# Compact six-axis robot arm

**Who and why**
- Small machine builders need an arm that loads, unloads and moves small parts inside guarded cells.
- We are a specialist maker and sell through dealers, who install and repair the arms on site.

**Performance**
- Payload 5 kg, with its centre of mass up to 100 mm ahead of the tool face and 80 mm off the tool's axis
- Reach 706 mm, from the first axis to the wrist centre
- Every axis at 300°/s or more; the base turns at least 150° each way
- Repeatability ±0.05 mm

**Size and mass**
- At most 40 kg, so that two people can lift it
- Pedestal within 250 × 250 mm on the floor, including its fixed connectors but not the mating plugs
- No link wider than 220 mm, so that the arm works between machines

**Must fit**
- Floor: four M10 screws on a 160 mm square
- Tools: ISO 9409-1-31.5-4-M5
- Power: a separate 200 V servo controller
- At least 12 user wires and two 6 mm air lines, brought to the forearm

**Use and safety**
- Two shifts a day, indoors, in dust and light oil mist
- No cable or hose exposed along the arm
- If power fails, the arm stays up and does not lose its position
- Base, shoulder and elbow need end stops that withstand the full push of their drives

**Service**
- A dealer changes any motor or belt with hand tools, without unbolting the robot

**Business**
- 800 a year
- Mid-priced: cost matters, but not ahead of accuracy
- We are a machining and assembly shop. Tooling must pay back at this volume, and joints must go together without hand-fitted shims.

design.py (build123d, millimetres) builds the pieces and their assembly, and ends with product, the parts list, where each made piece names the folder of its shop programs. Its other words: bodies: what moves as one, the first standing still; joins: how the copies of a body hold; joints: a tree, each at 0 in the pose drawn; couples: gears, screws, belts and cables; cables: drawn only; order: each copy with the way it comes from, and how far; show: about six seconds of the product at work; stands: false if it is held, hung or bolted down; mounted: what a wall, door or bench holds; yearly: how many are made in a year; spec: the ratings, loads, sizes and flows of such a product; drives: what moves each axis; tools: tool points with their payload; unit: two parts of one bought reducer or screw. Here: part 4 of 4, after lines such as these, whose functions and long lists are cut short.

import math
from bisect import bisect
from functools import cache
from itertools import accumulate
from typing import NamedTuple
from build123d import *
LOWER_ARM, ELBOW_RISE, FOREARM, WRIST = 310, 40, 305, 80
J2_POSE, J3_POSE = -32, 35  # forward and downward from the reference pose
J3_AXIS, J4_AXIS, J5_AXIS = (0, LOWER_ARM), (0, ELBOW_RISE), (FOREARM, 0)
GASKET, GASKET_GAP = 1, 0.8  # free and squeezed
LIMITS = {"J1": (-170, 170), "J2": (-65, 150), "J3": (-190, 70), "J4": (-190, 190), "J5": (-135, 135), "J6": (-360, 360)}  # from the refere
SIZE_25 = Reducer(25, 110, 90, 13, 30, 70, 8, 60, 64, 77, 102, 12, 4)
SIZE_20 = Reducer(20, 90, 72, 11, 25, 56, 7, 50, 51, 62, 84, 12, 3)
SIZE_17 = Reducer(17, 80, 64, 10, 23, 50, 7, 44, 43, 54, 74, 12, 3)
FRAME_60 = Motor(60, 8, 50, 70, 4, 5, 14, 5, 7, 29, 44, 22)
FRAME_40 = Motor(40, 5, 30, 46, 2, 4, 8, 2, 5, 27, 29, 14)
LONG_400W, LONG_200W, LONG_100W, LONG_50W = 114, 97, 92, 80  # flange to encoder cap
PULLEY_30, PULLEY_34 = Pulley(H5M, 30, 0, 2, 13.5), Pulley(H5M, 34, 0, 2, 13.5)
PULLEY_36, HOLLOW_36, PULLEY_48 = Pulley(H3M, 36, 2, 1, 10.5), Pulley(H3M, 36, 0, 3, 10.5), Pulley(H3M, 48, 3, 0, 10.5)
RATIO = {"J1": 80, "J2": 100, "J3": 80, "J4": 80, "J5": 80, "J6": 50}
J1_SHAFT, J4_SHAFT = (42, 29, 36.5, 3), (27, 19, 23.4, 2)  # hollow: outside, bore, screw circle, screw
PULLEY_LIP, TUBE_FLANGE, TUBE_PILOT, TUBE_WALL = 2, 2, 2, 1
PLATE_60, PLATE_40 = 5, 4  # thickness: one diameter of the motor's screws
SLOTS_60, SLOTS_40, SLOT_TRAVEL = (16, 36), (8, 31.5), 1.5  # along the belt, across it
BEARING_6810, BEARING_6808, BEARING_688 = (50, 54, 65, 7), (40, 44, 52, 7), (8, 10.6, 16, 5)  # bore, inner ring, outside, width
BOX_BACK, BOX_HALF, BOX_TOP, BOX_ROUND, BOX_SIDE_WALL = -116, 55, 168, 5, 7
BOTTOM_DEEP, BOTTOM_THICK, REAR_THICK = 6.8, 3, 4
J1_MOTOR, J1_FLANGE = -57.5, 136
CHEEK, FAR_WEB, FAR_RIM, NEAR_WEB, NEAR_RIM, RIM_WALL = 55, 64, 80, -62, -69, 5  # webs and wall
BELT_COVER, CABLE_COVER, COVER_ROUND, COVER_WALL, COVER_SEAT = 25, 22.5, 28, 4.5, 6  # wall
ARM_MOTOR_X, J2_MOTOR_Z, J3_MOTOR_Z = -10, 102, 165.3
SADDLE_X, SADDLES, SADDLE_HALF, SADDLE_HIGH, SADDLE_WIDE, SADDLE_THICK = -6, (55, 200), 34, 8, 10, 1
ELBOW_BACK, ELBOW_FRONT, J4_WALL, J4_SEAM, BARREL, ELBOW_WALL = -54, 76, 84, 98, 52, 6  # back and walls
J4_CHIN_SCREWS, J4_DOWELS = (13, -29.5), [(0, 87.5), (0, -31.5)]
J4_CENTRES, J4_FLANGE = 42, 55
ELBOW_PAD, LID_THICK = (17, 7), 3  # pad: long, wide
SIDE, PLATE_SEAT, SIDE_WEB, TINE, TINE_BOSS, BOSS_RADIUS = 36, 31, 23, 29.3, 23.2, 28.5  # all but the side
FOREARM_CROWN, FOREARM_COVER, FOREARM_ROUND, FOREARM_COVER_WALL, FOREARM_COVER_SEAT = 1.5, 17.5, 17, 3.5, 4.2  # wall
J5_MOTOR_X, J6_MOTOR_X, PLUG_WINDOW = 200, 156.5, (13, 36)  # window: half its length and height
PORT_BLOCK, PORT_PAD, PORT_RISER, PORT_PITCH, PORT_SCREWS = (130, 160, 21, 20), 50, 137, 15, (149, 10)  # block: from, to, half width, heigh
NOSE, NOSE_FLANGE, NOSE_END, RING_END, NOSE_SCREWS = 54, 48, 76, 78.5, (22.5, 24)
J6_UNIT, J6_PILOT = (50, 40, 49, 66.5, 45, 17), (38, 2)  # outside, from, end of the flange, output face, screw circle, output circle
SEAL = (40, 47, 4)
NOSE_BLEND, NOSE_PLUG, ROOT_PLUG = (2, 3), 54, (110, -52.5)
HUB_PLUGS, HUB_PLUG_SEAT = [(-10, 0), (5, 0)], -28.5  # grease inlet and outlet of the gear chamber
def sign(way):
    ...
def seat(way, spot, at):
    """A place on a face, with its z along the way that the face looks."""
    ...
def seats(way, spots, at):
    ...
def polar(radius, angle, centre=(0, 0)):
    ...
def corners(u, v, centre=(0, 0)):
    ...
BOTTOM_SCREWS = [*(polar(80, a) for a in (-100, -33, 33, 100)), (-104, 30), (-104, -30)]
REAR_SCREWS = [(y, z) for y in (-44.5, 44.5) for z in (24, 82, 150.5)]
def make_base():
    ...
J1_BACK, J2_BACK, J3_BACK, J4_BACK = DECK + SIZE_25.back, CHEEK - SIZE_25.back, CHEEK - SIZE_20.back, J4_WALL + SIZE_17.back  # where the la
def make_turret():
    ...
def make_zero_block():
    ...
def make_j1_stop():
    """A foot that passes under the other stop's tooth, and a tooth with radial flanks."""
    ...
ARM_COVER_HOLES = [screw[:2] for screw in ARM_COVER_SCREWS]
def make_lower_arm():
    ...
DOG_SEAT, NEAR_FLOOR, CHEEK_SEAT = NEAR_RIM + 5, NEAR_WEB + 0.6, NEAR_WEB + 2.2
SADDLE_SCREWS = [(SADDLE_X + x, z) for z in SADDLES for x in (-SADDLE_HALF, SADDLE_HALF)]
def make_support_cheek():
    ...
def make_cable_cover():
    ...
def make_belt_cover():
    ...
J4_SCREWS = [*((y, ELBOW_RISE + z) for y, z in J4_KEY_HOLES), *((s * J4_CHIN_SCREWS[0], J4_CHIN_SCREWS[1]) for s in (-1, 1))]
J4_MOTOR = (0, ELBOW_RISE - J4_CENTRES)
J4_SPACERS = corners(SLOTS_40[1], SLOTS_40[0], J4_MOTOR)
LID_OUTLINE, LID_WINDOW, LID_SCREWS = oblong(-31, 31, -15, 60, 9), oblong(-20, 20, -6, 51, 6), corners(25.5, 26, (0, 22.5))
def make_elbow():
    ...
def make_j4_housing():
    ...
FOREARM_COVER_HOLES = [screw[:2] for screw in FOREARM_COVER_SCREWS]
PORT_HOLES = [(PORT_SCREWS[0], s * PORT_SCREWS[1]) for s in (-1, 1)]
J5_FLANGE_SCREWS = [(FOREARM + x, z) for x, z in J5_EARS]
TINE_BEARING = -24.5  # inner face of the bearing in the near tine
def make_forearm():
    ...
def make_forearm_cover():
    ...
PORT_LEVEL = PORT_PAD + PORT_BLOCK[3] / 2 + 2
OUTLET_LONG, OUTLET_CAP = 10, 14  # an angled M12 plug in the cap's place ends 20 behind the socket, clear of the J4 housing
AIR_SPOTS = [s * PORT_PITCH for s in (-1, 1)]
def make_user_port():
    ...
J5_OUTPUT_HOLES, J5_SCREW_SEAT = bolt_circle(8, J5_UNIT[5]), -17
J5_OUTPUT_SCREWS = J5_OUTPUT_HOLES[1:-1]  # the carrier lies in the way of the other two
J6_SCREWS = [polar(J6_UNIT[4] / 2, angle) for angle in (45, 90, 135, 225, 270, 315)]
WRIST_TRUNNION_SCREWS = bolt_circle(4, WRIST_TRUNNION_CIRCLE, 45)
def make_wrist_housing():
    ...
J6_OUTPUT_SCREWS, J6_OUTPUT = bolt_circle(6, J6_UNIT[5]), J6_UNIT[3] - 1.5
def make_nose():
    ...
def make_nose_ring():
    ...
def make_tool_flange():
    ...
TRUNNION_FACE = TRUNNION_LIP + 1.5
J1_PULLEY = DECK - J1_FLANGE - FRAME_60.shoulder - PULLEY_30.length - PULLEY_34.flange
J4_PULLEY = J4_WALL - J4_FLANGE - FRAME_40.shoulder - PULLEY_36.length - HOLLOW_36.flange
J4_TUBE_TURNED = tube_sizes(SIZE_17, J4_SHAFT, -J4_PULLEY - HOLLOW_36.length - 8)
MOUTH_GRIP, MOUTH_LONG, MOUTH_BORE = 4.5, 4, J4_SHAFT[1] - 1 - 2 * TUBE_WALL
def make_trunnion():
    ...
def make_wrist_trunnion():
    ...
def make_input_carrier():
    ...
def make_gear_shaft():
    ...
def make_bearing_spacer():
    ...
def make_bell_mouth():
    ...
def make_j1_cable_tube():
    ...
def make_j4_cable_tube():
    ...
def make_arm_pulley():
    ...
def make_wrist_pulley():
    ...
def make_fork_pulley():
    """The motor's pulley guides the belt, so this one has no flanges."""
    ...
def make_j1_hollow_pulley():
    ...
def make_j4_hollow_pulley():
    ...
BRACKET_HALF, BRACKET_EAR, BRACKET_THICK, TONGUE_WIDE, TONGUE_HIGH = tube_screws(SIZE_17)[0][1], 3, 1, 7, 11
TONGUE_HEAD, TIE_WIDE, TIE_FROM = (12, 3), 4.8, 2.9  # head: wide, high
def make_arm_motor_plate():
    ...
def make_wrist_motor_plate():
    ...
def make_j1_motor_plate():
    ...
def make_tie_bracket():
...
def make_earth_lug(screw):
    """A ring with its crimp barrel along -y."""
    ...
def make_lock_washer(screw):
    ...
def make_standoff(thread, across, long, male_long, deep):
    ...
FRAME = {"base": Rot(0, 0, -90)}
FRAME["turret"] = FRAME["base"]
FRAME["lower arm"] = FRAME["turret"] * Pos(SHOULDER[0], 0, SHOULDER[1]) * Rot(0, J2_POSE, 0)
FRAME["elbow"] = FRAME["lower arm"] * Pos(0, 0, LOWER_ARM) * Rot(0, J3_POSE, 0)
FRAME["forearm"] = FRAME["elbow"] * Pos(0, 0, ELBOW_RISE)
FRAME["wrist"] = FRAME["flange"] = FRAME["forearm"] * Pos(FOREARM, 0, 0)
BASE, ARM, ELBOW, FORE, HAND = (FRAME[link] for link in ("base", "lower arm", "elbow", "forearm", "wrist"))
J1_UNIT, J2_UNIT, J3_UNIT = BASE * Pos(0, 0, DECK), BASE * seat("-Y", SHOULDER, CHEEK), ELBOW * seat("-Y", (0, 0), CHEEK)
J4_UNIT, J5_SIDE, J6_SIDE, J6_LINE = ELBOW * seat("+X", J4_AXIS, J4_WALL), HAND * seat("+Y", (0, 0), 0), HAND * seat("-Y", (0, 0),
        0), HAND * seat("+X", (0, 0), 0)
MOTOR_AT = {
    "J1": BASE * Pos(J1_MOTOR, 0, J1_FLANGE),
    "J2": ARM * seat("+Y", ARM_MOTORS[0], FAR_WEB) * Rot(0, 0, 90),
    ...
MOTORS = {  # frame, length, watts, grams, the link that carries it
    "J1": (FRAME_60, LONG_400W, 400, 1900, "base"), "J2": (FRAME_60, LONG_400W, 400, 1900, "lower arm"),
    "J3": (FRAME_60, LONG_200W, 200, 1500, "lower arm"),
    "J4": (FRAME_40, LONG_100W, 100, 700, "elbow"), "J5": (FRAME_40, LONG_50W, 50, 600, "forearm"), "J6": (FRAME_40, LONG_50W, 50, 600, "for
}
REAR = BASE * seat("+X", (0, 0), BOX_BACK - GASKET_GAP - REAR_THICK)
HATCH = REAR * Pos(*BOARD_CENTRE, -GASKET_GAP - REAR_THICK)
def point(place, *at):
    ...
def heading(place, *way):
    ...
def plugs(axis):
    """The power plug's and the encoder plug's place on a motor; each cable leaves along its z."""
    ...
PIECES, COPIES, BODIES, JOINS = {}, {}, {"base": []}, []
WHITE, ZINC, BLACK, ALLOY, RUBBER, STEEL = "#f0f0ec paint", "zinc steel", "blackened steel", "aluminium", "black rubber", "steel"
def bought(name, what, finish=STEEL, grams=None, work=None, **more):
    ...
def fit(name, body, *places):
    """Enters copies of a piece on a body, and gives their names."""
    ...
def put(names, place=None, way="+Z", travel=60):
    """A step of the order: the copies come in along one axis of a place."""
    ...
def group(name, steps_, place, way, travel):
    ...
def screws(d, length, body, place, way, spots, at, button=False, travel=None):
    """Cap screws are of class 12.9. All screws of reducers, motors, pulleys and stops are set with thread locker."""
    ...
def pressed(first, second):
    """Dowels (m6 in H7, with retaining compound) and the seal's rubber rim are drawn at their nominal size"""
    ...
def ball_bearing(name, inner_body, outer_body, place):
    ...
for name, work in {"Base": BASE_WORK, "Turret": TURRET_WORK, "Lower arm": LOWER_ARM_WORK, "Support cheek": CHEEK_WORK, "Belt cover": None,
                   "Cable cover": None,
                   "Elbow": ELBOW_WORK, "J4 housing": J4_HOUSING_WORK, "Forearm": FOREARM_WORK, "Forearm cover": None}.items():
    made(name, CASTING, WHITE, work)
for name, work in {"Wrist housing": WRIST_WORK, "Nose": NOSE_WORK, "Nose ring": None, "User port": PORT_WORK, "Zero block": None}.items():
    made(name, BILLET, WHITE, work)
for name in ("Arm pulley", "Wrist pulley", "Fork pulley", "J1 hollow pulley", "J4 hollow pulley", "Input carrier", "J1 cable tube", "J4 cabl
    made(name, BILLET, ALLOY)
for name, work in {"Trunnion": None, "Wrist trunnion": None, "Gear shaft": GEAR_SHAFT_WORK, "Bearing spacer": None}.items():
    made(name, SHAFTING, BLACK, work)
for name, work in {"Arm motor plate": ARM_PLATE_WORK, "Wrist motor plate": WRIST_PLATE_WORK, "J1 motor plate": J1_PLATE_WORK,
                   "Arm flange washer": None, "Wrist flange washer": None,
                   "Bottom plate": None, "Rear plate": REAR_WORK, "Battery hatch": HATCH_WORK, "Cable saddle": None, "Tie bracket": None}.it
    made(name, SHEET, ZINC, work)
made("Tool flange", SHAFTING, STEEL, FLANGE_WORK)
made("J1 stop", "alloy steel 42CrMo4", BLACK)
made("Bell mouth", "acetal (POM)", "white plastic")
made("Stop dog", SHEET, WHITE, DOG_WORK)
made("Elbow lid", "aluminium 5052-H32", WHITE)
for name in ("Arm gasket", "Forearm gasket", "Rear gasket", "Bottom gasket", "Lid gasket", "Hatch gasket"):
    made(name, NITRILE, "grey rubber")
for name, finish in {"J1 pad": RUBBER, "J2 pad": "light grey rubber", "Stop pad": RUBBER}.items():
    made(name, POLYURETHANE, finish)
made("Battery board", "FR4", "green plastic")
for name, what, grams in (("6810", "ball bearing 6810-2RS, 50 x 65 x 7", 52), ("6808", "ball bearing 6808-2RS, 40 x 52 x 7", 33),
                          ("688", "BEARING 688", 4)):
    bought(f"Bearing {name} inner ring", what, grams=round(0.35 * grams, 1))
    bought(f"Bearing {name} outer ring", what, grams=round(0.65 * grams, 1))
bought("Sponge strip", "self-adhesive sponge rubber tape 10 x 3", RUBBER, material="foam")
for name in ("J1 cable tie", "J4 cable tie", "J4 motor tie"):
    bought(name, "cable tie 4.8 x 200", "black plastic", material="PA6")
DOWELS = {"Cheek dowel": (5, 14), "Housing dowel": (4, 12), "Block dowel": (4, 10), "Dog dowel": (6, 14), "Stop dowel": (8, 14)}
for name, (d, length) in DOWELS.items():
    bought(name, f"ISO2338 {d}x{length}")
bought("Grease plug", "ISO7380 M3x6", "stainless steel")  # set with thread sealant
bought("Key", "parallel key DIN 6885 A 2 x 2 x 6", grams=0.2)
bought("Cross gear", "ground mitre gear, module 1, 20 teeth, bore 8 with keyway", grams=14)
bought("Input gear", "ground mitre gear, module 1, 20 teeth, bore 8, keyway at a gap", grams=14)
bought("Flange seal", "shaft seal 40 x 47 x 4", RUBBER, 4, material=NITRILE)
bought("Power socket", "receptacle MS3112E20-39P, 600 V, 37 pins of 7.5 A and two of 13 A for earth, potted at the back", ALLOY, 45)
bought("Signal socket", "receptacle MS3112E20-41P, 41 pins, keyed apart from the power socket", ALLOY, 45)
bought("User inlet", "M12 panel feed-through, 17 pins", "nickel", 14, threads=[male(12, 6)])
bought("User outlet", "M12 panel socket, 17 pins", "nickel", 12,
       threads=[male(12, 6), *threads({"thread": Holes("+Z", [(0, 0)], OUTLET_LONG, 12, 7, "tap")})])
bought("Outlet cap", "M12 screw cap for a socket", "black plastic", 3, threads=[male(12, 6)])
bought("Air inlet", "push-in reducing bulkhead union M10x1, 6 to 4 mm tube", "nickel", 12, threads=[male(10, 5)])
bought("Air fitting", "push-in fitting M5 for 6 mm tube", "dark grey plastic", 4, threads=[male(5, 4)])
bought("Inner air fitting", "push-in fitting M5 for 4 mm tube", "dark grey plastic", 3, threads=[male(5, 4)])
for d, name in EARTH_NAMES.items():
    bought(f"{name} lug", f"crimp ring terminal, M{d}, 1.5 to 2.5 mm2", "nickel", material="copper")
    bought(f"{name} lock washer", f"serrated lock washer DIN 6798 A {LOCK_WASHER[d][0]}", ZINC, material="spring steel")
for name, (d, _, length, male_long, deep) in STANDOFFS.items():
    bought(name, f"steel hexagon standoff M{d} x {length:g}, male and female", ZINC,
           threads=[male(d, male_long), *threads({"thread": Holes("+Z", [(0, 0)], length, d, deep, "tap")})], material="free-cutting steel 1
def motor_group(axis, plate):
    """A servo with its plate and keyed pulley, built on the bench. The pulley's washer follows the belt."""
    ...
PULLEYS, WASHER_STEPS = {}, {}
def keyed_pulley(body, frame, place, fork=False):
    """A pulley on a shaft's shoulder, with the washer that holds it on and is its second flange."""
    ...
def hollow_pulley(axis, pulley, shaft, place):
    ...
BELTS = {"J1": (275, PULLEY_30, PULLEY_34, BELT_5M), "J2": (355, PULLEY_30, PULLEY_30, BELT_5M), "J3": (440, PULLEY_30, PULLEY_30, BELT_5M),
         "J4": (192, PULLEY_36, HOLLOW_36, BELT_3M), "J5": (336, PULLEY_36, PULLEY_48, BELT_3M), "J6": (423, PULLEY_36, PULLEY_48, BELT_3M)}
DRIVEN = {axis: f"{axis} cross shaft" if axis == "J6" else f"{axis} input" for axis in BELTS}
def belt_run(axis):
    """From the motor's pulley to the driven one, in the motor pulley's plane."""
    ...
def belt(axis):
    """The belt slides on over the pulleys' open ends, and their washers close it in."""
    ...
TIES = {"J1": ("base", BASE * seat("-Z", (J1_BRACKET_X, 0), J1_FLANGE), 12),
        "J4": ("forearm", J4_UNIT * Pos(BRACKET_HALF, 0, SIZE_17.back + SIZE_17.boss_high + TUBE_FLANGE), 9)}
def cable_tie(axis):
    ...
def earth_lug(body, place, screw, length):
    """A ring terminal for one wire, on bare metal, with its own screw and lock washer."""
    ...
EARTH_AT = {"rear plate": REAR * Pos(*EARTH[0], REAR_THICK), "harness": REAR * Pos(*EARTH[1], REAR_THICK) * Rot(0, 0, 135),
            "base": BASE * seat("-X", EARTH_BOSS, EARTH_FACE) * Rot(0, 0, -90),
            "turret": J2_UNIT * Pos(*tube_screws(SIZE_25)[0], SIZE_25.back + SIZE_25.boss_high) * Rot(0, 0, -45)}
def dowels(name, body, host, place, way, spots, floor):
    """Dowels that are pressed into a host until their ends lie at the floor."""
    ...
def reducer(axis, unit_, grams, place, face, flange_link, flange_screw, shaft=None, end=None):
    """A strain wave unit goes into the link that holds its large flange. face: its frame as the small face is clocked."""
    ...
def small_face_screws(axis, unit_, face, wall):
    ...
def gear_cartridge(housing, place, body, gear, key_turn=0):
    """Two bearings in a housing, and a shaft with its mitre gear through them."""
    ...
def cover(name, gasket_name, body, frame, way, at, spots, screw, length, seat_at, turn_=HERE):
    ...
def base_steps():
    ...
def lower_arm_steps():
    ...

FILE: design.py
def wrist_steps():
    j5, j6 = (f"built-in strain wave reducer, size 14 high-torque set with long cup, {RATIO[axis]}:1, with crossed roller bearing" for axis in ("J5", "J6"))
    for name, what, grams, work in (("J5 circular spline", j5, 110, None), ("J5 flexspline", j5, 110, J5_OUTPUT_WORK),
                                    ("J5 wave generator", j5, 50, shaft_work(FRAME_40, SIDE)),
                                    ("J6 circular spline", j6, 120, None), ("J6 flexspline", j6, 40, None), ("J6 wave generator", j6, 40, None)):
        bought(name, what, STEEL, grams, work)
    bearing = ball_bearing("Bearing 6808", "wrist", "forearm", FORE * seat("-Y", J5_AXIS, TINE_BEARING))
    pressed(bearing[0], "Wrist trunnion-1")
    pressed("Nose ring-1", "Nose-1")
    pressed("Flange seal-1", "Nose ring-1")
    hub = [put(fit("Wrist housing", "wrist", HAND)),
           put(fit("Grease plug", "wrist", *(HAND * s for s in seats("-X", HUB_PLUGS, HUB_PLUG_SEAT))), HAND, "-X", 12)]
    return [*group("wrist housing", hub, HAND, "+X", 90),
            put(fit("J5 circular spline", "forearm", J5_SIDE) + fit("J5 flexspline", "wrist", J5_SIDE) + fit("J5 wave generator", "J5 input",
                    J5_SIDE), HAND, "+Y", 35),
            screws(3, 8, "forearm", FORE, "+Y", J5_FLANGE_SCREWS, J5_TOP),
            screws(3, 35, "wrist", HAND, "-Y", J5_OUTPUT_SCREWS, J5_SCREW_SEAT, travel=60),
            *group("cross shaft cartridge", [*gear_cartridge("Wrist trunnion", J6_SIDE, "J6 cross shaft", "Cross gear"),
                                             put(bearing, J6_SIDE, "-Z", 30)], HAND, "-Y", 40),
            screws(3, 16, "wrist", HAND, "-Y", WRIST_TRUNNION_SCREWS, -TRUNNION_FACE),
            *group("input cartridge", [*gear_cartridge("Input carrier", J6_LINE, "J6 input", "Input gear"),
                                       put(fit("J6 wave generator", "J6 input", J6_LINE), J6_LINE, travel=20),
                                       screws(3, 8, "J6 input", J6_LINE, "+Z", [(0, 0)], GENERATOR_END, button=True)], HAND, "+X", 45),
            *group("J6 output", [put(fit("J6 circular spline", "wrist", J6_LINE) + fit("J6 flexspline", "flange", J6_LINE)),
                                 put(fit("Tool flange", "flange", J6_LINE), J6_LINE, travel=15),
                                 screws(3, 10, "flange", J6_LINE, "-Z", J6_OUTPUT_SCREWS, CUP_FLOOR, travel=35)], HAND, "+X", 30),
            screws(2.5, 20, "wrist", J6_LINE, "+Z", J6_SCREWS, J6_UNIT[2], travel=55),
            *group("nose", [put(fit("Nose ring", "wrist", J6_LINE)), put(fit("Flange seal", "wrist", J6_LINE), J6_LINE, "-Z", 12),
                            put(fit("Nose", "wrist", J6_LINE), J6_LINE, "-Z", 15)], HAND, "+X", 50),
            screws(4, 16, "wrist", J6_LINE, "+Z", corners(*NOSE_SCREWS), NOSE_FLANGE),
            put(fit("Grease plug", "wrist", HAND * seat("-Y", (NOSE_PLUG, 0), -NOSE / 2)), HAND, "-Y", 12),
            put(fit("Grease plug", "forearm", FORE * seat("-Y", (ROOT_PLUG[0], 0), ROOT_PLUG[1])), FORE, "-Y", 12)]


def user_port_steps():
    return [put(fit("User port", "forearm", FORE)),
            put(fit("Inner air fitting", "forearm", *(FORE * s for s in seats("-Z", [(PORT_RISER, y) for y in AIR_SPOTS], PORT_PAD))), FORE, "-Z", 12),
            put(fit("Air fitting", "forearm", *(FORE * s for s in seats("-X", [(y, PORT_LEVEL) for y in AIR_SPOTS], PORT_BLOCK[0]))), FORE, "-X", 12),
            put(fit("User outlet", "forearm", FORE * seat("-X", (0, PORT_LEVEL), PORT_BLOCK[0])), FORE, "-X", 12),
            put(fit("Outlet cap", "forearm", FORE * seat("-X", (0, PORT_LEVEL), PORT_BLOCK[0] - OUTLET_LONG)), FORE, "-X", 12)]


def forearm_steps():
    pressed("Bell mouth-1", "J4 cable tube-1")
    return [put(fit("Forearm", "forearm", FORE)),
            *reducer("J4", SIZE_17, 1000, J4_UNIT, J4_UNIT, "forearm", 20, J4_SHAFT, hollow_end(HOLLOW_36, J4_PULLEY)),
            put(fit("J4 housing", "elbow", ELBOW), ELBOW, "-X", 50), small_face_screws("J4", SIZE_17, J4_UNIT, J4_WALL - ELBOW_FRONT),
            dowels("Housing dowel", "elbow", "J4 housing-1", ELBOW, "-X", J4_DOWELS, ELBOW_FRONT + 6),
            *hollow_pulley("J4", HOLLOW_36, J4_SHAFT, J4_UNIT * seat("-Z", (0, 0), -J4_PULLEY)),
            put(fit("Bell mouth", "forearm", J4_UNIT * seat("-Z", (0, 0), J4_TUBE_TURNED[0][0][1])), ELBOW, "-X", 15),
            put(fit("J4 spacer", "elbow", *(ELBOW * s for s in seats("-X", J4_SPACERS, ELBOW_FRONT))), ELBOW, "-X", 20),
            *group("J4 motor", [*motor_group("J4", "Wrist motor plate"), *belt("J4")], ELBOW, "-X", 40),
            screws(3, 10, "elbow", ELBOW, "-X", J4_SPACERS, J4_FLANGE),
            *wrist_steps(), *group("user port", user_port_steps(), FORE, "+Z", 30), screws(4, 20, "forearm", FORE, "+Z", PORT_HOLES, PORT_PAD + 13)]


def j4_housing_screws():
    """Those at the sides come in beside the forearm, and then through the key holes in its root."""
    def side_pair(side):
        names = screws(4, 16, "elbow", ELBOW, "+X", [s for s in J4_SCREWS[:4] if side * s[0] > 0], J4_WALL)["put"]
        return {"put": names, "path": [[60 * v for v in heading(ELBOW, 1, 0, 0)], [40 * v for v in heading(ELBOW, 0, side, 0)]]}

    return [side_pair(1), side_pair(-1), screws(4, 16, "elbow", ELBOW, "+X", J4_SCREWS[4:], J4_WALL, travel=60)]


def wrist_drive_steps():
    JOINS.append(["J4 motor tie-1", "J4 motor stator-1", "tie"])
    order = [cable_tie("J4"), {"put": fit("J4 motor tie", "elbow", MOTOR_AT["J4"]), "in_place": "tied"}]
    for axis, way, x, side in (("J5", "+Y", J5_MOTOR_X, J5_SIDE), ("J6", "-Y", J6_MOTOR_X, J6_SIDE)):
        order += [*group(f"{axis} motor", motor_group(axis, "Wrist motor plate"), FORE, way, 100),
                  screws(3, 10, "forearm", FORE, way, corners(*SLOTS_40, (x, 0)), sign(way) * (PLATE_SEAT + PLATE_40)),
                  keyed_pulley(DRIVEN[axis], FRAME_40, side * Pos(0, 0, SIDE), fork=True), *belt(axis)]
    return order


BOARD_AT = HATCH * Pos(0, 0, REAR_THICK + STANDOFF)


def rear_plate_steps():
    def outside(name, *spots):
        return put(fit(name, "base", *(REAR * s for s in seats("-Z", spots, 0))), REAR, "-Z", 25)

    return [put(fit("Rear plate", "base", REAR)), *(put(fit(name, "base", REAR * Pos(*spot, REAR_THICK)), REAR, travel=25)
                                                    for name, spot in (("Power socket", POWER_SOCKET), ("Signal socket", SIGNAL_SOCKET))),
            screws(3, 6, "base", REAR, "+Z", SOCKET_SCREWS, REAR_THICK + SOCKET_FLANGE),
            outside("User inlet", USER_SOCKET), outside("Air inlet", *AIR_INLETS),
            *(step for name in ("rear plate", "harness") for step in earth_lug("base", EARTH_AT[name], 4, 6))]


def hatch_steps():
    board = [put(fit("Battery hatch", "base", HATCH)),
             put(fit("Standoff", "base", *(HATCH * s for s in seats("+Z", BOARD_HOLES, REAR_THICK))), HATCH, travel=10),
             put(fit("Battery board", "base", BOARD_AT), HATCH, travel=10), screws(3, 5, "base", BOARD_AT, "+Z", BOARD_HOLES, BOARD[2])]
    return [put(fit("Hatch gasket", "base", HATCH * Pos(0, 0, REAR_THICK - (GASKET - GASKET_GAP) / 2)), HATCH, "-Z", 20),
            *group("battery hatch", board, HATCH, "-Z", 40), screws(3, 8, "base", HATCH, "-Z", HATCH_SCREWS, 0)]


def saddle_steps(z):
    """The harness is squeezed between two sponge strips, on the cheek and under the saddle."""
    place = ARM * seat("-Y", (SADDLE_X, z), NEAR_WEB)
    under, over = fit("Sponge strip", "lower arm", ARM * seat("-Y", (SADDLE_X, z), NEAR_FLOOR), place * Pos(0, 0, SADDLE_HIGH - SPONGE[2]))
    saddle = fit("Cable saddle", "lower arm", place)
    JOINS.extend([[under, "Support cheek-1", "glue"], [over, saddle[0], "glue"]])
    return [put([under], place, travel=20), *group(f"saddle at {z}", [put(saddle), put([over], place, "-Z", 10)], place, "+Z", 20)]


def closing_steps():
    under = (GASKET - GASKET_GAP) / 2
    return [*(step for z in SADDLES for step in saddle_steps(z)), screws(4, 6, "lower arm", ARM, "-Y", SADDLE_SCREWS, NEAR_WEB - SADDLE_THICK),
            cable_tie("J1"), *earth_lug("base", EARTH_AT["base"], 4, 10),
            put(fit("Rear gasket", "base", BASE * seat("+X", (0, 0), BOX_BACK + under - GASKET)), BASE, "-X", 20),
            *group("rear plate", rear_plate_steps(), BASE, "-X", 40),
            screws(4, 12, "base", REAR, "-Z", REAR_SCREWS, 0), *hatch_steps(),
            put(fit("Bottom gasket", "base", BASE * Pos(0, 0, BOTTOM_DEEP + under - GASKET)), BASE, "-Z", 20),
            put(fit("Bottom plate", "base", BASE * Pos(0, 0, BOTTOM_DEEP - GASKET_GAP - BOTTOM_THICK)), BASE, "-Z", 20),
            screws(4, 8, "base", BASE, "-Z", BOTTOM_SCREWS, BOTTOM_DEEP - GASKET_GAP - BOTTOM_THICK, button=True),
            put(fit("Lid gasket", "elbow", ELBOW * seat("+X", (0, 0), ELBOW_BACK + under - GASKET)), ELBOW, "-X", 20),
            put(fit("Elbow lid", "elbow", ELBOW * seat("+X", (0, 0), ELBOW_BACK - GASKET_GAP - LID_THICK)), ELBOW, "-X", 20),
            screws(3, 8, "elbow", ELBOW, "-X", LID_SCREWS, ELBOW_BACK - GASKET_GAP - LID_THICK, button=True),
            *cover("Belt cover", "Arm gasket", "lower arm", ARM, "+Y", FAR_RIM, ARM_COVER_HOLES, 4, 14, COVER_SEAT, Rot(0, 0, 180)),
            *cover("Cable cover", "Arm gasket", "lower arm", ARM, "-Y", NEAR_RIM, ARM_COVER_HOLES, 4, 14, COVER_SEAT),
            *(step for way in ("+Y", "-Y") for step in cover("Forearm cover", "Forearm gasket", "forearm", FORE, way, sign(way) * SIDE,
                                                             FOREARM_COVER_HOLES, 3, 10, FOREARM_COVER_SEAT))]


ORDER = [*base_steps(), *lower_arm_steps(), *group("forearm", forearm_steps(), ELBOW, "+X", 120),
         *j4_housing_screws(), *wrist_drive_steps(), *closing_steps()]


# ================================================================ harness
LINKS = ["base", "turret", "lower arm", "elbow", "forearm", "wrist", "flange"]
PLUG_AT = {axis: plugs(axis) for axis in MOTORS}
SOCKET_BACK = BOX_BACK - GASKET_GAP + SOCKET_REAR
J4_TUBE_START, J4_TUBE_END = J4_WALL + J4_TUBE_TURNED[0][0][1] - MOUTH_LONG, J4_BACK + SIZE_17.boss_high + TUBE_FLANGE
# Each cable is a lay of loose ETFE cores, 0.75 to 1.3 across, in a thin braid, and is greased in the joints, so that it twists without shortening.
# The seven lines in the J4 tube fill 36% of it. From the J1 tube to the J2 trunnion the bundle runs in a spiral wrap, which is left out
# Power runs on the right of the bundle and signals on the left. Diameter, lane (across, outward) in the joints, lane on the cheek.
LANES = {"J2": (4.5, (3, -7.5), 23.5), "J3": (4.5, (7.5, -4.5), 19), "J4": (3.3, (10, 1), 15), "J5": (3.3, (2.1, 0.4), 8), "J6": (3.3, (4.8, 4.6), 11.5),
         "air": (4, (2.3, 8.6), 4.2), "user": (4, (0, 4.5), 0), "earth": (2.5, (0, -3.2), 0)}
# One slack turn over the J4 motor takes up J3 and J4, and lets the forearm be drawn off: place, heading, and the ways across and outward
ELBOW_LOOP = [((2, -32, 24), (-0.3, 0.2, 0.9), (1, 0, 0.3), (0, -1, 0.2)), ((-12, -20, 62), (-0.15, 0.75, 0.65), (1, 0, 0.2), (0, -0.65, 0.75)),
              ((-8, 6, 66), (0.3, 0.65, -0.7), (0.95, -0.2, 0.2), (0, 0.7, 0.7)), ((16, 5, 43), (0.9, -0.25, -0.3), (0.3, 0, 0.95), (0.25, 0.95, 0))]
J4_LANE_DROP, EARTH_PIN = 4.5, 2
J1_LOOP = [(-66, 38, 51, 0.8, 0.6), (-34, 62, 58, 1, 0), (-19.5, 47.5, 61, 0, -1), (-34, 33, 62, -1, 0)]  # slack for drawing the rear plate back: x, y, z, heading


def via(link, at, way):
    return [link, point(FRAME[link], *at), heading(FRAME[link], *way)]


def into(link, place, at=(0, PLUG[1] / 2, 0)):
    """A cable's end on a plug."""
    return [link, point(place, *at), heading(place, 0, 0, -1)]


def from_socket(side, pin):
    """From the back of the power or the signal socket."""
    y, z = polar(7, 60 * pin)
    return via("base", (SOCKET_BACK, side * (SIGNAL_SOCKET[0] + y), SIGNAL_SOCKET[1] + z), (1, 0, 0)), via("base", (-56, side * (36 + y), 32 + z),
            (1, 0, 0))


def trunk(kind, side):
    """Up the J1 tube, through the neck and the J2 trunnion, along the cheek, and through the J3 trunnion and the J4 tube."""
    _, (u, v), flat = LANES[kind]
    u, flat = side * u, SADDLE_X + side * flat
    lower, upper = (via("lower arm", (flat, NEAR_WEB - SADDLE_HIGH / 2 + 0.3, z), (0, 0, 1)) for z in SADDLES)
    way = [via("base", (v, u, J1_FLANGE - TONGUE_HIGH), (0, 0, 1)), via("turret", (v, u, J1_BACK + SIZE_25.boss_high), (0, 0, 1)),
           via("turret", (52 + 0.6 * v, u, 277 - 0.8 * v), (0.8, 0, 0.6))]
    if kind == "earth":
        return way
    way += [via("lower arm", (u, -58, -v), (0, -1, 0)), via("lower arm", (0.6 * flat + 0.3 * u, -77 - 0.4 * v, 20 - 0.5 * v), (0.02 * flat, 0, 1)), lower]
    if kind in ("J2", "J3"):
        return way
    way += [*(via("lower arm", (flat, -82.5, z), (0, 0, 1)) for z in (J2_MOTOR_Z - 5, J3_MOTOR_Z - 8)), upper,
            via("lower arm", (0.6 * flat, -80, LOWER_ARM - 22 + v), (0, 0, 1)), via("lower arm", (u, -58, LOWER_ARM + v), (0, 1, 0))]
    if kind == "J4":
        return way
    v -= J4_LANE_DROP
    return [*way, *(via("elbow", Vector(at) + Vector(across) * u + Vector(outward) * v, along) for at, along, across, outward in ELBOW_LOOP),
            via("elbow", (J4_TUBE_START, v, ELBOW_RISE + u), (1, 0, 0)), via("forearm", (J4_TUBE_END + TIE_FROM + 2, v, u), (1, 0, 0))]


def motor_cable(axis, side):
    """side -1: phases, earth and brake; side 1: encoder."""
    start, past_motor = from_socket(side, {"J1": 1, "J2": 2, "J3": 0, "J4": 5, "J5": 3, "J6": 4}[axis])
    end, (d, (u, v), _) = into(MOTORS[axis][4], PLUG_AT[axis][side > 0]), LANES.get(axis, LANES["J2"])
    last = {"J2": [via("lower arm", (ARM_MOTOR_X + side * 12, -76, J2_MOTOR_Z - 16), (-0.4 * side, 0, 1))],
            "J3": [via("lower arm", (SADDLE_X + side * 21, -71, J2_MOTOR_Z), (0, 0, 1)),
                   via("lower arm", (ARM_MOTOR_X + side * 12, -73, J3_MOTOR_Z - 27), (0, 0, 1))],
            "J4": [via("elbow", (-14 + 3 * side, -38, 12 - 3 * side), (-0.6, 0.6, 0.55)), via("elbow", (-21 + 3 * side, -22 - 4 * side, 21), (0, 1, 0.1)),
                   via("elbow", (J4_FLANGE + J4_PLUGS[1] - 10, -side * J4_PLUGS[0], J4_MOTOR[1] + (FRAME_40.frame + PLUG[1]) / 2), (1, 0, 0))],
            "J5": [via("forearm", (140, -6, side * 17), (0.7, 0, 0.7 * side)), via("forearm", (165, -6, side * 25), (1, 0, 0)),
                   via("forearm", (186, -7, side * 24), (1, -0.1, 0))],
            "J6": [via("forearm", (141, 3, side * 20), (0.75, 0.15, 0.6 * side))]}.get(axis, [])
    loop = [via("base", (x, side * y, z), (dx, side * dy, 0)) for x, y, z, dx, dy in J1_LOOP]
    through = [start, *loop, end] if axis == "J1" else [start, past_motor, via("base", (v - 5, side * (16 + u), 62 - 0.5 * v),
                                                                               (0.4, -0.4 * side, 0.8)), *trunk(axis, side), *last, end]
    return {"d": min(d, 3.5) if side > 0 else d, "finish": "grey rubber" if side > 0 else "orange rubber", "through": through}


def service_line(kind, side, inlet, top):
    """An air tube or the user's cable, from the rear plate to the port on the forearm."""
    (y, z), out = inlet, math.copysign(1, inlet[0])
    return {"d": LANES[kind][0], "finish": "blue plastic" if kind == "air" else RUBBER,
            "through": [["base", point(REAR, y, z, {"air": 9, "user": 14}[kind]), heading(REAR, 0, 0, 1)], via("base", (-50, out * 39, z), (1, 0, 0)),
                        *trunk(kind, side), via("forearm", (PORT_RISER, -side * PORT_PITCH, top), (0, 0, 1))]}


def earth_wire(*through):
    return {"d": LANES["earth"][0], "finish": "green rubber", "through": list(through)}


def from_earth_pin(side):
    """The power socket's two large pins lie side by side in its middle."""
    return via("base", (SOCKET_BACK, POWER_SOCKET[0] + side * EARTH_PIN, POWER_SOCKET[1]), (1, 0, 0))

def on_earth_lug(name, link, way):
    """A wire's end in a lug's barrel; way: 1 where it starts there, -1 where it ends."""
    return [link, point(EARTH_AT[name], 0, 0.5 - LUG_BARREL[2], LUG_BARREL[0] / 2), heading(EARTH_AT[name], 0, -way, 0)]


BATTERY_PLUG = (24, -12, BOARD[2] + 6)
# Supply. The controller stands in a cabinet of its own: 200 V, 1.5 kVA, with six servo amplifiers that trip on overload, six brake outputs
#   and a two-channel stop circuit that opens the motors' contactors and drops the brakes.
#   Motor rail, 200 V three-phase from each amplifier, by the power socket (7.5 A pins): J1 and J2 2.8 A (5.9 at the peak torque), J3 2.1 A (5),
#   on 0.5 mm2; J4 0.9 A (2), J5 and J6 0.6 A (1.8), on 0.2 mm2.
#   Brake rail, 24 V 2 A from the brake outputs, two cores in each motor's orange cable: 0.3 A a brake.
#   Encoder rail, 5 V 1 A from the amplifiers, by the signal socket: each grey cable has two cores for it, a data pair and two for the battery.
#   Battery rail, 3.6 V 0.3 mA from the lithium cell on the battery board, by its lead to the signal socket; the lead's slack lets the hatch come 60 off.
#   Earth, 1.5 mm2, one wire to a lug: from one of the power socket's two large pins to the rear plate, from the other to the pedestal,
#   with slack for drawing the rear plate back, and from a second lug on the rear plate to the turret;
#   one core to each motor bonds its link through the motor plate. No cable enters the wrist.
#   The user's 15 wires (30 V 1 A) and two air tubes (4 x 2.5, 6 bar, with fittings for 6 mm outside) run from the rear plate to the forearm.
CABLES = [
    *(motor_cable(axis, side) for axis in MOTORS for side in (-1, 1)),
    *(service_line("air", side, inlet, PORT_PAD - 12) for side, inlet in zip((1, -1), AIR_INLETS)),
    service_line("user", 0, USER_SOCKET, PORT_LEVEL - 6),
    {"d": 2.5, "finish": "red rubber", "through": [["base", point(BOARD_AT, *BATTERY_PLUG), heading(BOARD_AT, 0, 0, 1)],
                                                   via("base", (-96, 8, 100), (0, -1, -0.3)), via("base", (-95, -16, 106), (0, -0.6, 0.8)),
                                                   via("base", (-92, -8, 124), (0, 1, 0.2)), via("base", (-91.5, 14, 96), (0, 0.1, -1)),
                                                   via("base", (-94, 16, 50), (0, 0.1, -1)), via("base", (SOCKET_BACK, *SIGNAL_SOCKET), (-1, 0, 0))]},
    earth_wire(from_earth_pin(1), via("base", (-95, -13, 47), (0, 0.5, 0.85)),
               via("base", (-108, -3, 57), (-0.7, 0.3, 0.6)), on_earth_lug("rear plate", "base", -1)),
    earth_wire(from_earth_pin(-1), via("base", (-95, -20, 47), (0, 0, 1)), via("base", (-100, -22, 74), (-0.1, 0, 1)),
               via("base", (-101, -7, 89), (0, 1, 0)), via("base", (-102, 8, 77), (0, 0.3, -1)), on_earth_lug("base", "base", -1)),
    earth_wire(on_earth_lug("harness", "base", 1), via("base", (-104, 28, 96), (1, 0.2, 0)),
               via("base", (-66, 36, 95), (1, 0, 0.1)), via("base", (-24, 31, 100), (0.8, -0.5, 0.3)), *trunk("earth", 0),
               via("turret", (84, -10, 318), (0.5, 0.3, 0.8)), on_earth_lug("turret", "turret", -1)),
]


def copies(name, piece):
    return [place * piece for place in COPIES[name]]


if __name__ == "__main__":
    assembly = Compound(children=[
        *copies("Base", make_base()),  # Base
        *copies("J1 stop", make_j1_stop()),  # J1 stop
        *copies("Turret", make_turret()),  # Turret
        *copies("J1 cable tube", make_j1_cable_tube()),  # J1 cable tube
        *copies("Zero block", make_zero_block()),  # Zero block
        *copies("J1 hollow pulley", make_j1_hollow_pulley()),  # J1 hollow pulley
        *copies("J1 spacer", make_standoff(*STANDOFFS["J1 spacer"])),  # J1 spacer
        *copies("J1 motor plate", make_j1_motor_plate()),  # J1 motor plate
        *copies("Arm pulley", make_arm_pulley()),  # Arm pulley
        *copies("Arm flange washer", make_arm_flange_washer()),  # Arm flange washer
        *copies("Tie bracket", make_tie_bracket()),  # Tie bracket
        *copies("Lower arm", make_lower_arm()),  # Lower arm
        *copies("Elbow", make_elbow()),  # Elbow
        *copies("Stop pad", make_stop_pad()),  # Stop pad
        *copies("J1 pad", make_j1_pad()),  # J1 pad
        *copies("J2 pad", make_j2_pad()),  # J2 pad
        *copies("Support cheek", make_support_cheek()),  # Support cheek
        *copies("Stop dog", make_stop_dog()),  # Stop dog
        *copies("Trunnion", make_trunnion()),  # Trunnion
        *copies("Arm motor plate", make_arm_motor_plate()),  # Arm motor plate
        *copies("Forearm", make_forearm()),  # Forearm
        *copies("J4 cable tube", make_j4_cable_tube()),  # J4 cable tube
        *copies("Bell mouth", make_bell_mouth()),  # Bell mouth
        *copies("J4 housing", make_j4_housing()),  # J4 housing
        *copies("J4 hollow pulley", make_j4_hollow_pulley()),  # J4 hollow pulley
        *copies("J4 spacer", make_standoff(*STANDOFFS["J4 spacer"])),  # J4 spacer
        *copies("Wrist motor plate", make_wrist_motor_plate()),  # Wrist motor plate
        *copies("Wrist pulley", make_wrist_pulley()),  # Wrist pulley
        *copies("Fork pulley", make_fork_pulley()),  # Fork pulley
        *copies("Wrist flange washer", make_wrist_flange_washer()),  # Wrist flange washer
        *copies("Wrist housing", make_wrist_housing()),  # Wrist housing
        *copies("Wrist trunnion", make_wrist_trunnion()),  # Wrist trunnion
        *copies("Gear shaft", make_gear_shaft()),  # Gear shaft
        *copies("Bearing spacer", make_bearing_spacer()),  # Bearing spacer
        *copies("Input carrier", make_input_carrier()),  # Input carrier
        *copies("Tool flange", make_tool_flange()),  # Tool flange
        *copies("Nose ring", make_nose_ring()),  # Nose ring
        *copies("Nose", make_nose()),  # Nose
        *copies("User port", make_user_port()),  # User port
        *copies("Cable saddle", make_cable_saddle()),  # Cable saddle
        *copies("Rear gasket", make_rear_gasket()),  # Rear gasket
        *copies("Rear plate", make_rear_plate()),  # Rear plate
        *copies("Hatch gasket", make_hatch_gasket()),  # Hatch gasket
        *copies("Battery hatch", make_battery_hatch()),  # Battery hatch
        *copies("Battery board", make_battery_board()),  # Battery board
        *copies("Bottom gasket", make_bottom_gasket()),  # Bottom gasket
        *copies("Bottom plate", make_bottom_plate()),  # Bottom plate
        *copies("Lid gasket", make_lid_gasket()),  # Lid gasket
        *copies("Elbow lid", make_elbow_lid()),  # Elbow lid
        *copies("Arm gasket", make_arm_gasket()),  # Arm gasket
        *copies("Belt cover", make_belt_cover()),  # Belt cover
        *copies("Cable cover", make_cable_cover()),  # Cable cover
        *copies("Forearm gasket", make_forearm_gasket()),  # Forearm gasket
        *copies("Forearm cover", make_forearm_cover()),  # Forearm cover
        *copies("Air fitting", make_fitting(5, 4, 10, 14, 6)),  # Air fitting
        *copies("Inner air fitting", make_fitting(5, 4, 8, 12, 4)),  # Inner air fitting
        *copies("Air inlet", make_fitting(10, 5, 12, 14, 6, 4)),  # Air inlet
        *copies("Bearing 6808 inner ring", make_inner_ring(BEARING_6808)),  # Bearing 6808 inner ring
        *copies("Bearing 6808 outer ring", make_outer_ring(BEARING_6808)),  # Bearing 6808 outer ring
        *copies("Bearing 6810 inner ring", make_inner_ring(BEARING_6810)),  # Bearing 6810 inner ring
        *copies("Bearing 6810 outer ring", make_outer_ring(BEARING_6810)),  # Bearing 6810 outer ring
        *copies("Bearing 688 inner ring", make_inner_ring(BEARING_688)),  # Bearing 688 inner ring
        *copies("Bearing 688 outer ring", make_outer_ring(BEARING_688)),  # Bearing 688 outer ring
        *copies("Cheek dowel", make_dowel(*DOWELS["Cheek dowel"])),  # Cheek dowel
        *copies("Block dowel", make_dowel(*DOWELS["Block dowel"])),  # Block dowel
        *copies("Dog dowel", make_dowel(*DOWELS["Dog dowel"])),  # Dog dowel
        *copies("Stop dowel", make_dowel(*DOWELS["Stop dowel"])),  # Stop dowel
        *copies("Cross gear", make_mitre_gear(0)),  # Cross gear
        *copies("Earth lock washer", make_lock_washer(4)),  # Earth lock washer
        *copies("Earth lug", make_earth_lug(4)),  # Earth lug
        *copies("Turret earth lock washer", make_lock_washer(3)),  # Turret earth lock washer
        *copies("Turret earth lug", make_earth_lug(3)),  # Turret earth lug
        *copies("Flange seal", make_sleeve(SEAL[0], SEAL[1], RING_END - 1.2 - SEAL[2], RING_END - 1.2)),  # Flange seal
        *copies("Grease plug", make_screw(3, 6, True)),  # Grease plug
        *copies("Housing dowel", make_dowel(*DOWELS["Housing dowel"])),  # Housing dowel
        *copies("Input gear", make_mitre_gear(0.5)),  # Input gear
        *copies("J1 belt", make_belt(*BELTS["J1"][1:], belt_run("J1")[0])),  # J1 belt
        *copies("J1 cable tie", make_cable_tie(TIES["J1"][2])),  # J1 cable tie
        *copies("J1 circular spline", make_circular_spline(SIZE_25, J1_SHAFT[0])),  # J1 circular spline
        *copies("J1 flexspline", make_flexspline(SIZE_25, J1_SHAFT[0])),  # J1 flexspline
        *copies("J1 motor brake", make_brake(FRAME_60, LONG_400W)),  # J1 motor brake
        *copies("J1 motor encoder", make_encoder(FRAME_60, LONG_400W)),  # J1 motor encoder
        *copies("J1 motor plug", make_plug()),  # J1 motor plug
        *copies("J1 motor rotor", make_rotor(FRAME_60, LONG_400W)),  # J1 motor rotor
        *copies("J1 motor stator", make_stator(FRAME_60, LONG_400W)),  # J1 motor stator
        *copies("J1 roller bearing inner ring", make_roller_inner(SIZE_25)),  # J1 roller bearing inner ring
        *copies("J1 roller bearing outer ring", make_roller_outer(SIZE_25)),  # J1 roller bearing outer ring
        *copies("J1 wave generator", make_hollow_generator(SIZE_25, J1_SHAFT, hollow_end(PULLEY_34, J1_PULLEY))),  # J1 wave generator
        *copies("J2 belt", make_belt(*BELTS["J2"][1:], belt_run("J2")[0])),  # J2 belt
        *copies("J2 circular spline", make_circular_spline(SIZE_25, SOLID_SHAFT)),  # J2 circular spline
        *copies("J2 flexspline", make_flexspline(SIZE_25, SOLID_SHAFT)),  # J2 flexspline
        *copies("J2 motor brake", make_brake(FRAME_60, LONG_400W)),  # J2 motor brake
        *copies("J2 motor encoder", make_encoder(FRAME_60, LONG_400W)),  # J2 motor encoder
        *copies("J2 motor plug", make_plug()),  # J2 motor plug
        *copies("J2 motor rotor", make_rotor(FRAME_60, LONG_400W)),  # J2 motor rotor
        *copies("J2 motor stator", make_stator(FRAME_60, LONG_400W)),  # J2 motor stator
        *copies("J2 roller bearing inner ring", make_roller_inner(SIZE_25)),  # J2 roller bearing inner ring
        *copies("J2 roller bearing outer ring", make_roller_outer(SIZE_25)),  # J2 roller bearing outer ring
        *copies("J2 wave generator", make_solid_generator(SIZE_25)),  # J2 wave generator
        *copies("J3 belt", make_belt(*BELTS["J3"][1:], belt_run("J3")[0])),  # J3 belt
        *copies("J3 circular spline", make_circular_spline(SIZE_20, SOLID_SHAFT)),  # J3 circular spline
        *copies("J3 flexspline", make_flexspline(SIZE_20, SOLID_SHAFT)),  # J3 flexspline
        *copies("J3 motor brake", make_brake(FRAME_60, LONG_200W)),  # J3 motor brake
        *copies("J3 motor encoder", make_encoder(FRAME_60, LONG_200W)),  # J3 motor encoder
        *copies("J3 motor plug", make_plug()),  # J3 motor plug
        *copies("J3 motor rotor", make_rotor(FRAME_60, LONG_200W)),  # J3 motor rotor
        *copies("J3 motor stator", make_stator(FRAME_60, LONG_200W)),  # J3 motor stator
        *copies("J3 roller bearing inner ring", make_roller_inner(SIZE_20)),  # J3 roller bearing inner ring
        *copies("J3 roller bearing outer ring", make_roller_outer(SIZE_20)),  # J3 roller bearing outer ring
        *copies("J3 wave generator", make_solid_generator(SIZE_20)),  # J3 wave generator
        *copies("J4 belt", make_belt(*BELTS["J4"][1:], belt_run("J4")[0])),  # J4 belt
        *copies("J4 cable tie", make_cable_tie(TIES["J4"][2])),  # J4 cable tie
        *copies("J4 motor tie", make_motor_tie()),  # J4 motor tie
        *copies("J4 circular spline", make_circular_spline(SIZE_17, J4_SHAFT[0])),  # J4 circular spline
        *copies("J4 flexspline", make_flexspline(SIZE_17, J4_SHAFT[0])),  # J4 flexspline
        *copies("J4 motor brake", make_brake(FRAME_40, LONG_100W)),  # J4 motor brake
        *copies("J4 motor encoder", make_encoder(FRAME_40, LONG_100W)),  # J4 motor encoder
        *copies("J4 motor plug", make_plug()),  # J4 motor plug
        *copies("J4 motor rotor", make_rotor(FRAME_40, LONG_100W)),  # J4 motor rotor
        *copies("J4 motor stator", make_stator(FRAME_40, LONG_100W)),  # J4 motor stator
        *copies("J4 roller bearing inner ring", make_roller_inner(SIZE_17)),  # J4 roller bearing inner ring
        *copies("J4 roller bearing outer ring", make_roller_outer(SIZE_17)),  # J4 roller bearing outer ring
        *copies("J4 wave generator", make_hollow_generator(SIZE_17, J4_SHAFT, hollow_end(HOLLOW_36, J4_PULLEY))),  # J4 wave generator
        *copies("J5 belt", make_belt(*BELTS["J5"][1:], belt_run("J5")[0])),  # J5 belt
        *copies("J5 circular spline", make_j5_circular_spline()),  # J5 circular spline
        *copies("J5 flexspline", make_j5_flexspline()),  # J5 flexspline
        *copies("J5 motor brake", make_brake(FRAME_40, LONG_50W)),  # J5 motor brake
        *copies("J5 motor encoder", make_encoder(FRAME_40, LONG_50W)),  # J5 motor encoder
        *copies("J5 motor plug", make_plug()),  # J5 motor plug
        *copies("J5 motor rotor", make_rotor(FRAME_40, LONG_50W)),  # J5 motor rotor
        *copies("J5 motor stator", make_stator(FRAME_40, LONG_50W)),  # J5 motor stator
        *copies("J5 wave generator", make_j5_generator()),  # J5 wave generator
        *copies("J6 belt", make_belt(*BELTS["J6"][1:], belt_run("J6")[0])),  # J6 belt
        *copies("J6 circular spline", make_j6_circular_spline()),  # J6 circular spline
        *copies("J6 flexspline", make_j6_flexspline()),  # J6 flexspline
        *copies("J6 motor brake", make_brake(FRAME_40, LONG_50W)),  # J6 motor brake
        *copies("J6 motor encoder", make_encoder(FRAME_40, LONG_50W)),  # J6 motor encoder
        *copies("J6 motor plug", make_plug()),  # J6 motor plug
        *copies("J6 motor rotor", make_rotor(FRAME_40, LONG_50W)),  # J6 motor rotor
        *copies("J6 motor stator", make_stator(FRAME_40, LONG_50W)),  # J6 motor stator
        *copies("J6 wave generator", make_j6_generator()),  # J6 wave generator
        *copies("Key", make_key()),  # Key
        *copies("Power socket", make_socket()),  # Power socket
        *copies("Signal socket", make_socket()),  # Signal socket
        *copies("Sponge strip", make_sponge_strip()),  # Sponge strip
        *copies("Standoff", make_standoff(*STANDOFFS["Standoff"])),  # Standoff
        *copies("User inlet", make_fitting(12, 6, 14, 14, 9, 8)),  # User inlet
        *copies("User outlet", make_fitting(12, 6, 15, OUTLET_LONG, 12)),  # User outlet
        *copies("Outlet cap", make_outlet_cap()),  # Outlet cap
        *copies("Button screw M3x6", make_screw(3, 6, True)),  # Button screw M3x6
        *copies("Button screw M3x8", make_screw(3, 8, True)),  # Button screw M3x8
        *copies("Button screw M4x8", make_screw(4, 8, True)),  # Button screw M4x8
        *copies("Button screw M6x12", make_screw(6, 12, True)),  # Button screw M6x12
        *copies("Cap screw M2.5x20", make_screw(2.5, 20)),  # Cap screw M2.5x20
        *copies("Cap screw M2x8", make_screw(2, 8)),  # Cap screw M2x8
        *copies("Cap screw M3x10", make_screw(3, 10)),  # Cap screw M3x10
        *copies("Cap screw M3x14", make_screw(3, 14)),  # Cap screw M3x14
        *copies("Cap screw M3x16", make_screw(3, 16)),  # Cap screw M3x16
        *copies("Cap screw M3x20", make_screw(3, 20)),  # Cap screw M3x20
        *copies("Cap screw M3x35", make_screw(3, 35)),  # Cap screw M3x35
        *copies("Cap screw M3x5", make_screw(3, 5)),  # Cap screw M3x5
        *copies("Cap screw M3x6", make_screw(3, 6)),  # Cap screw M3x6
        *copies("Cap screw M3x8", make_screw(3, 8)),  # Cap screw M3x8
        *copies("Cap screw M4x10", make_screw(4, 10)),  # Cap screw M4x10
        *copies("Cap screw M4x12", make_screw(4, 12)),  # Cap screw M4x12
        *copies("Cap screw M4x14", make_screw(4, 14)),  # Cap screw M4x14
        *copies("Cap screw M4x16", make_screw(4, 16)),  # Cap screw M4x16
        *copies("Cap screw M4x20", make_screw(4, 20)),  # Cap screw M4x20
        *copies("Cap screw M4x25", make_screw(4, 25)),  # Cap screw M4x25
        *copies("Cap screw M4x6", make_screw(4, 6)),  # Cap screw M4x6
        *copies("Cap screw M5x12", make_screw(5, 12)),  # Cap screw M5x12
        *copies("Cap screw M5x14", make_screw(5, 14)),  # Cap screw M5x14
        *copies("Cap screw M6x16", make_screw(6, 16)),  # Cap screw M6x16
    ])


def hinge(name, on, moves, place, limits=None):
    return {"name": name, "type": "hinge", "on": on, "moves": moves, "at": point(place, 0, 0, 0), "axis": heading(place, 0, 0, 1),
            **({"range": limits} if limits else {})}


AXIS_AT = {"J1": J1_UNIT, "J2": ARM * seat("+Y", (0, 0), 0), "J3": ELBOW * seat("+Y", (0, 0), 0), "J4": J4_UNIT, "J5": J5_SIDE,
           "J6": J6_LINE * Pos(0, 0, CUP_FLOOR)}
# The controller also limits axes together: J2 with J3, which keeps the wrist out of the pedestal, and J3 with J4, which keeps the rolled forearm
# off the motor box (beyond 62 degrees down, J4 stays within 15 degrees of level). Each range stands alone here
POSE = {"J2": J2_POSE, "J3": J3_POSE}
RANGE = {axis: [limit - POSE.get(axis, 0) for limit in limits] for axis, limits in LIMITS.items()}
# Rated, peak, speed. Rated: the motor's 1.27, 0.64, 0.318 or 0.159 N m through belt and reducer at 75%; J4's hollow shaft takes 0.07 N m off first,
# and J6's mitre gears 3%. So the wrist moves its allowed moments of 12, 12 and 7 N m within its rating. Peak: each amplifier's limit, set under
# its reducer's. The J5 reducer bears 14 N m on average and 30 at repeated peaks, the J6 reducer 9 and 23.
RATING = {"J1": (86, 170, 376), "J2": (95, 200, 350), "J3": (38, 90, 400), "J4": (14.8, 36, 450), "J5": (12.7, 28, 450), "J6": (7.7, 21, 720)}

product = {
    "name": "Six-axis robot arm, 5 kg, 706 mm",
    "yearly": 800,
    "pieces": PIECES,
    "bodies": BODIES,
    "joins": JOINS,
    "joints": [
        *(hinge(axis, LINKS[k], LINKS[k + 1], AXIS_AT[axis], RANGE[axis]) for k, axis in enumerate(RANGE)),
        *(hinge(f"{axis} input", "wrist" if axis == "J6" else MOTORS[axis][4], f"{axis} input", AXIS_AT[axis]) for axis in RANGE),
        hinge("J6 cross shaft", "wrist", "J6 cross shaft", J5_SIDE),
        *(hinge(f"{axis} rotor", MOTORS[axis][4], f"{axis} rotor", MOTOR_AT[axis] * Rot(180 * (axis == "J6"), 0, 0)) for axis in RANGE),
    ],
    "couples": [
        # J2's circular spline is on the moving link, so its input turns with the joint.
        *({"follows": f"{axis} input", "drive": axis, "ratio": RATIO[axis] * (1 if axis == "J2" else -1),
           "between": [f"{axis} wave generator-1", f"{axis} flexspline-1"], "unit": True} for axis in RANGE),
        {"follows": "J6 cross shaft", "drive": "J6 input", "ratio": 1, "between": ["Cross gear-1", "Input gear-1"]},
        *({"follows": f"{axis} rotor", "drive": DRIVEN[axis], "between": [PULLEYS[f"{axis} rotor"][0], PULLEYS[DRIVEN[axis]][0]],
           "belt": f"{axis} belt-1"} for axis in RANGE),
    ],
    "drives": [{"joint": axis, "by": [f"{axis} motor stator-1", f"{axis} motor rotor-1"], "rated": rated, "peak": peak, "speed": speed, "brake": True,
                **({"with": "J5"} if axis == "J6" else {})}
               for axis, (rated, peak, speed) in RATING.items()],
    "tools": [{"on": "Tool flange-1", "at": point(HAND, WRIST, 0, 0), "payload_kg": 5}],
    "cables": CABLES,
    "order": ORDER,
    "show": [
        {"move": {"J1": -55, "J2": 72, "J3": -20, "J5": 35}, "seconds": 1.2},
        {"move": {"J2": 92, "J3": -25, "J5": 20}, "seconds": 0.6},
        {"move": {"J1": 0, "J2": 35, "J3": -60, "J4": 100, "J5": -60, "J6": 180}, "seconds": 1.3},
        {"move": {"J1": 120, "J2": 85, "J3": -25, "J4": 0, "J5": 27, "J6": -180}, "seconds": 1.6},
        {"move": {"J1": 0, "J2": 0, "J3": 0, "J4": 0, "J5": 0, "J6": 0}, "seconds": 1.5},
    ],
    "stands": False,
    "mounted": ["Base-1"],
    "spec": {"grams": 36000, "volts": 200, "mates": [["Tool flange-1", "PCD 31.5"], ["Base-1", "holes 160"]]},
}
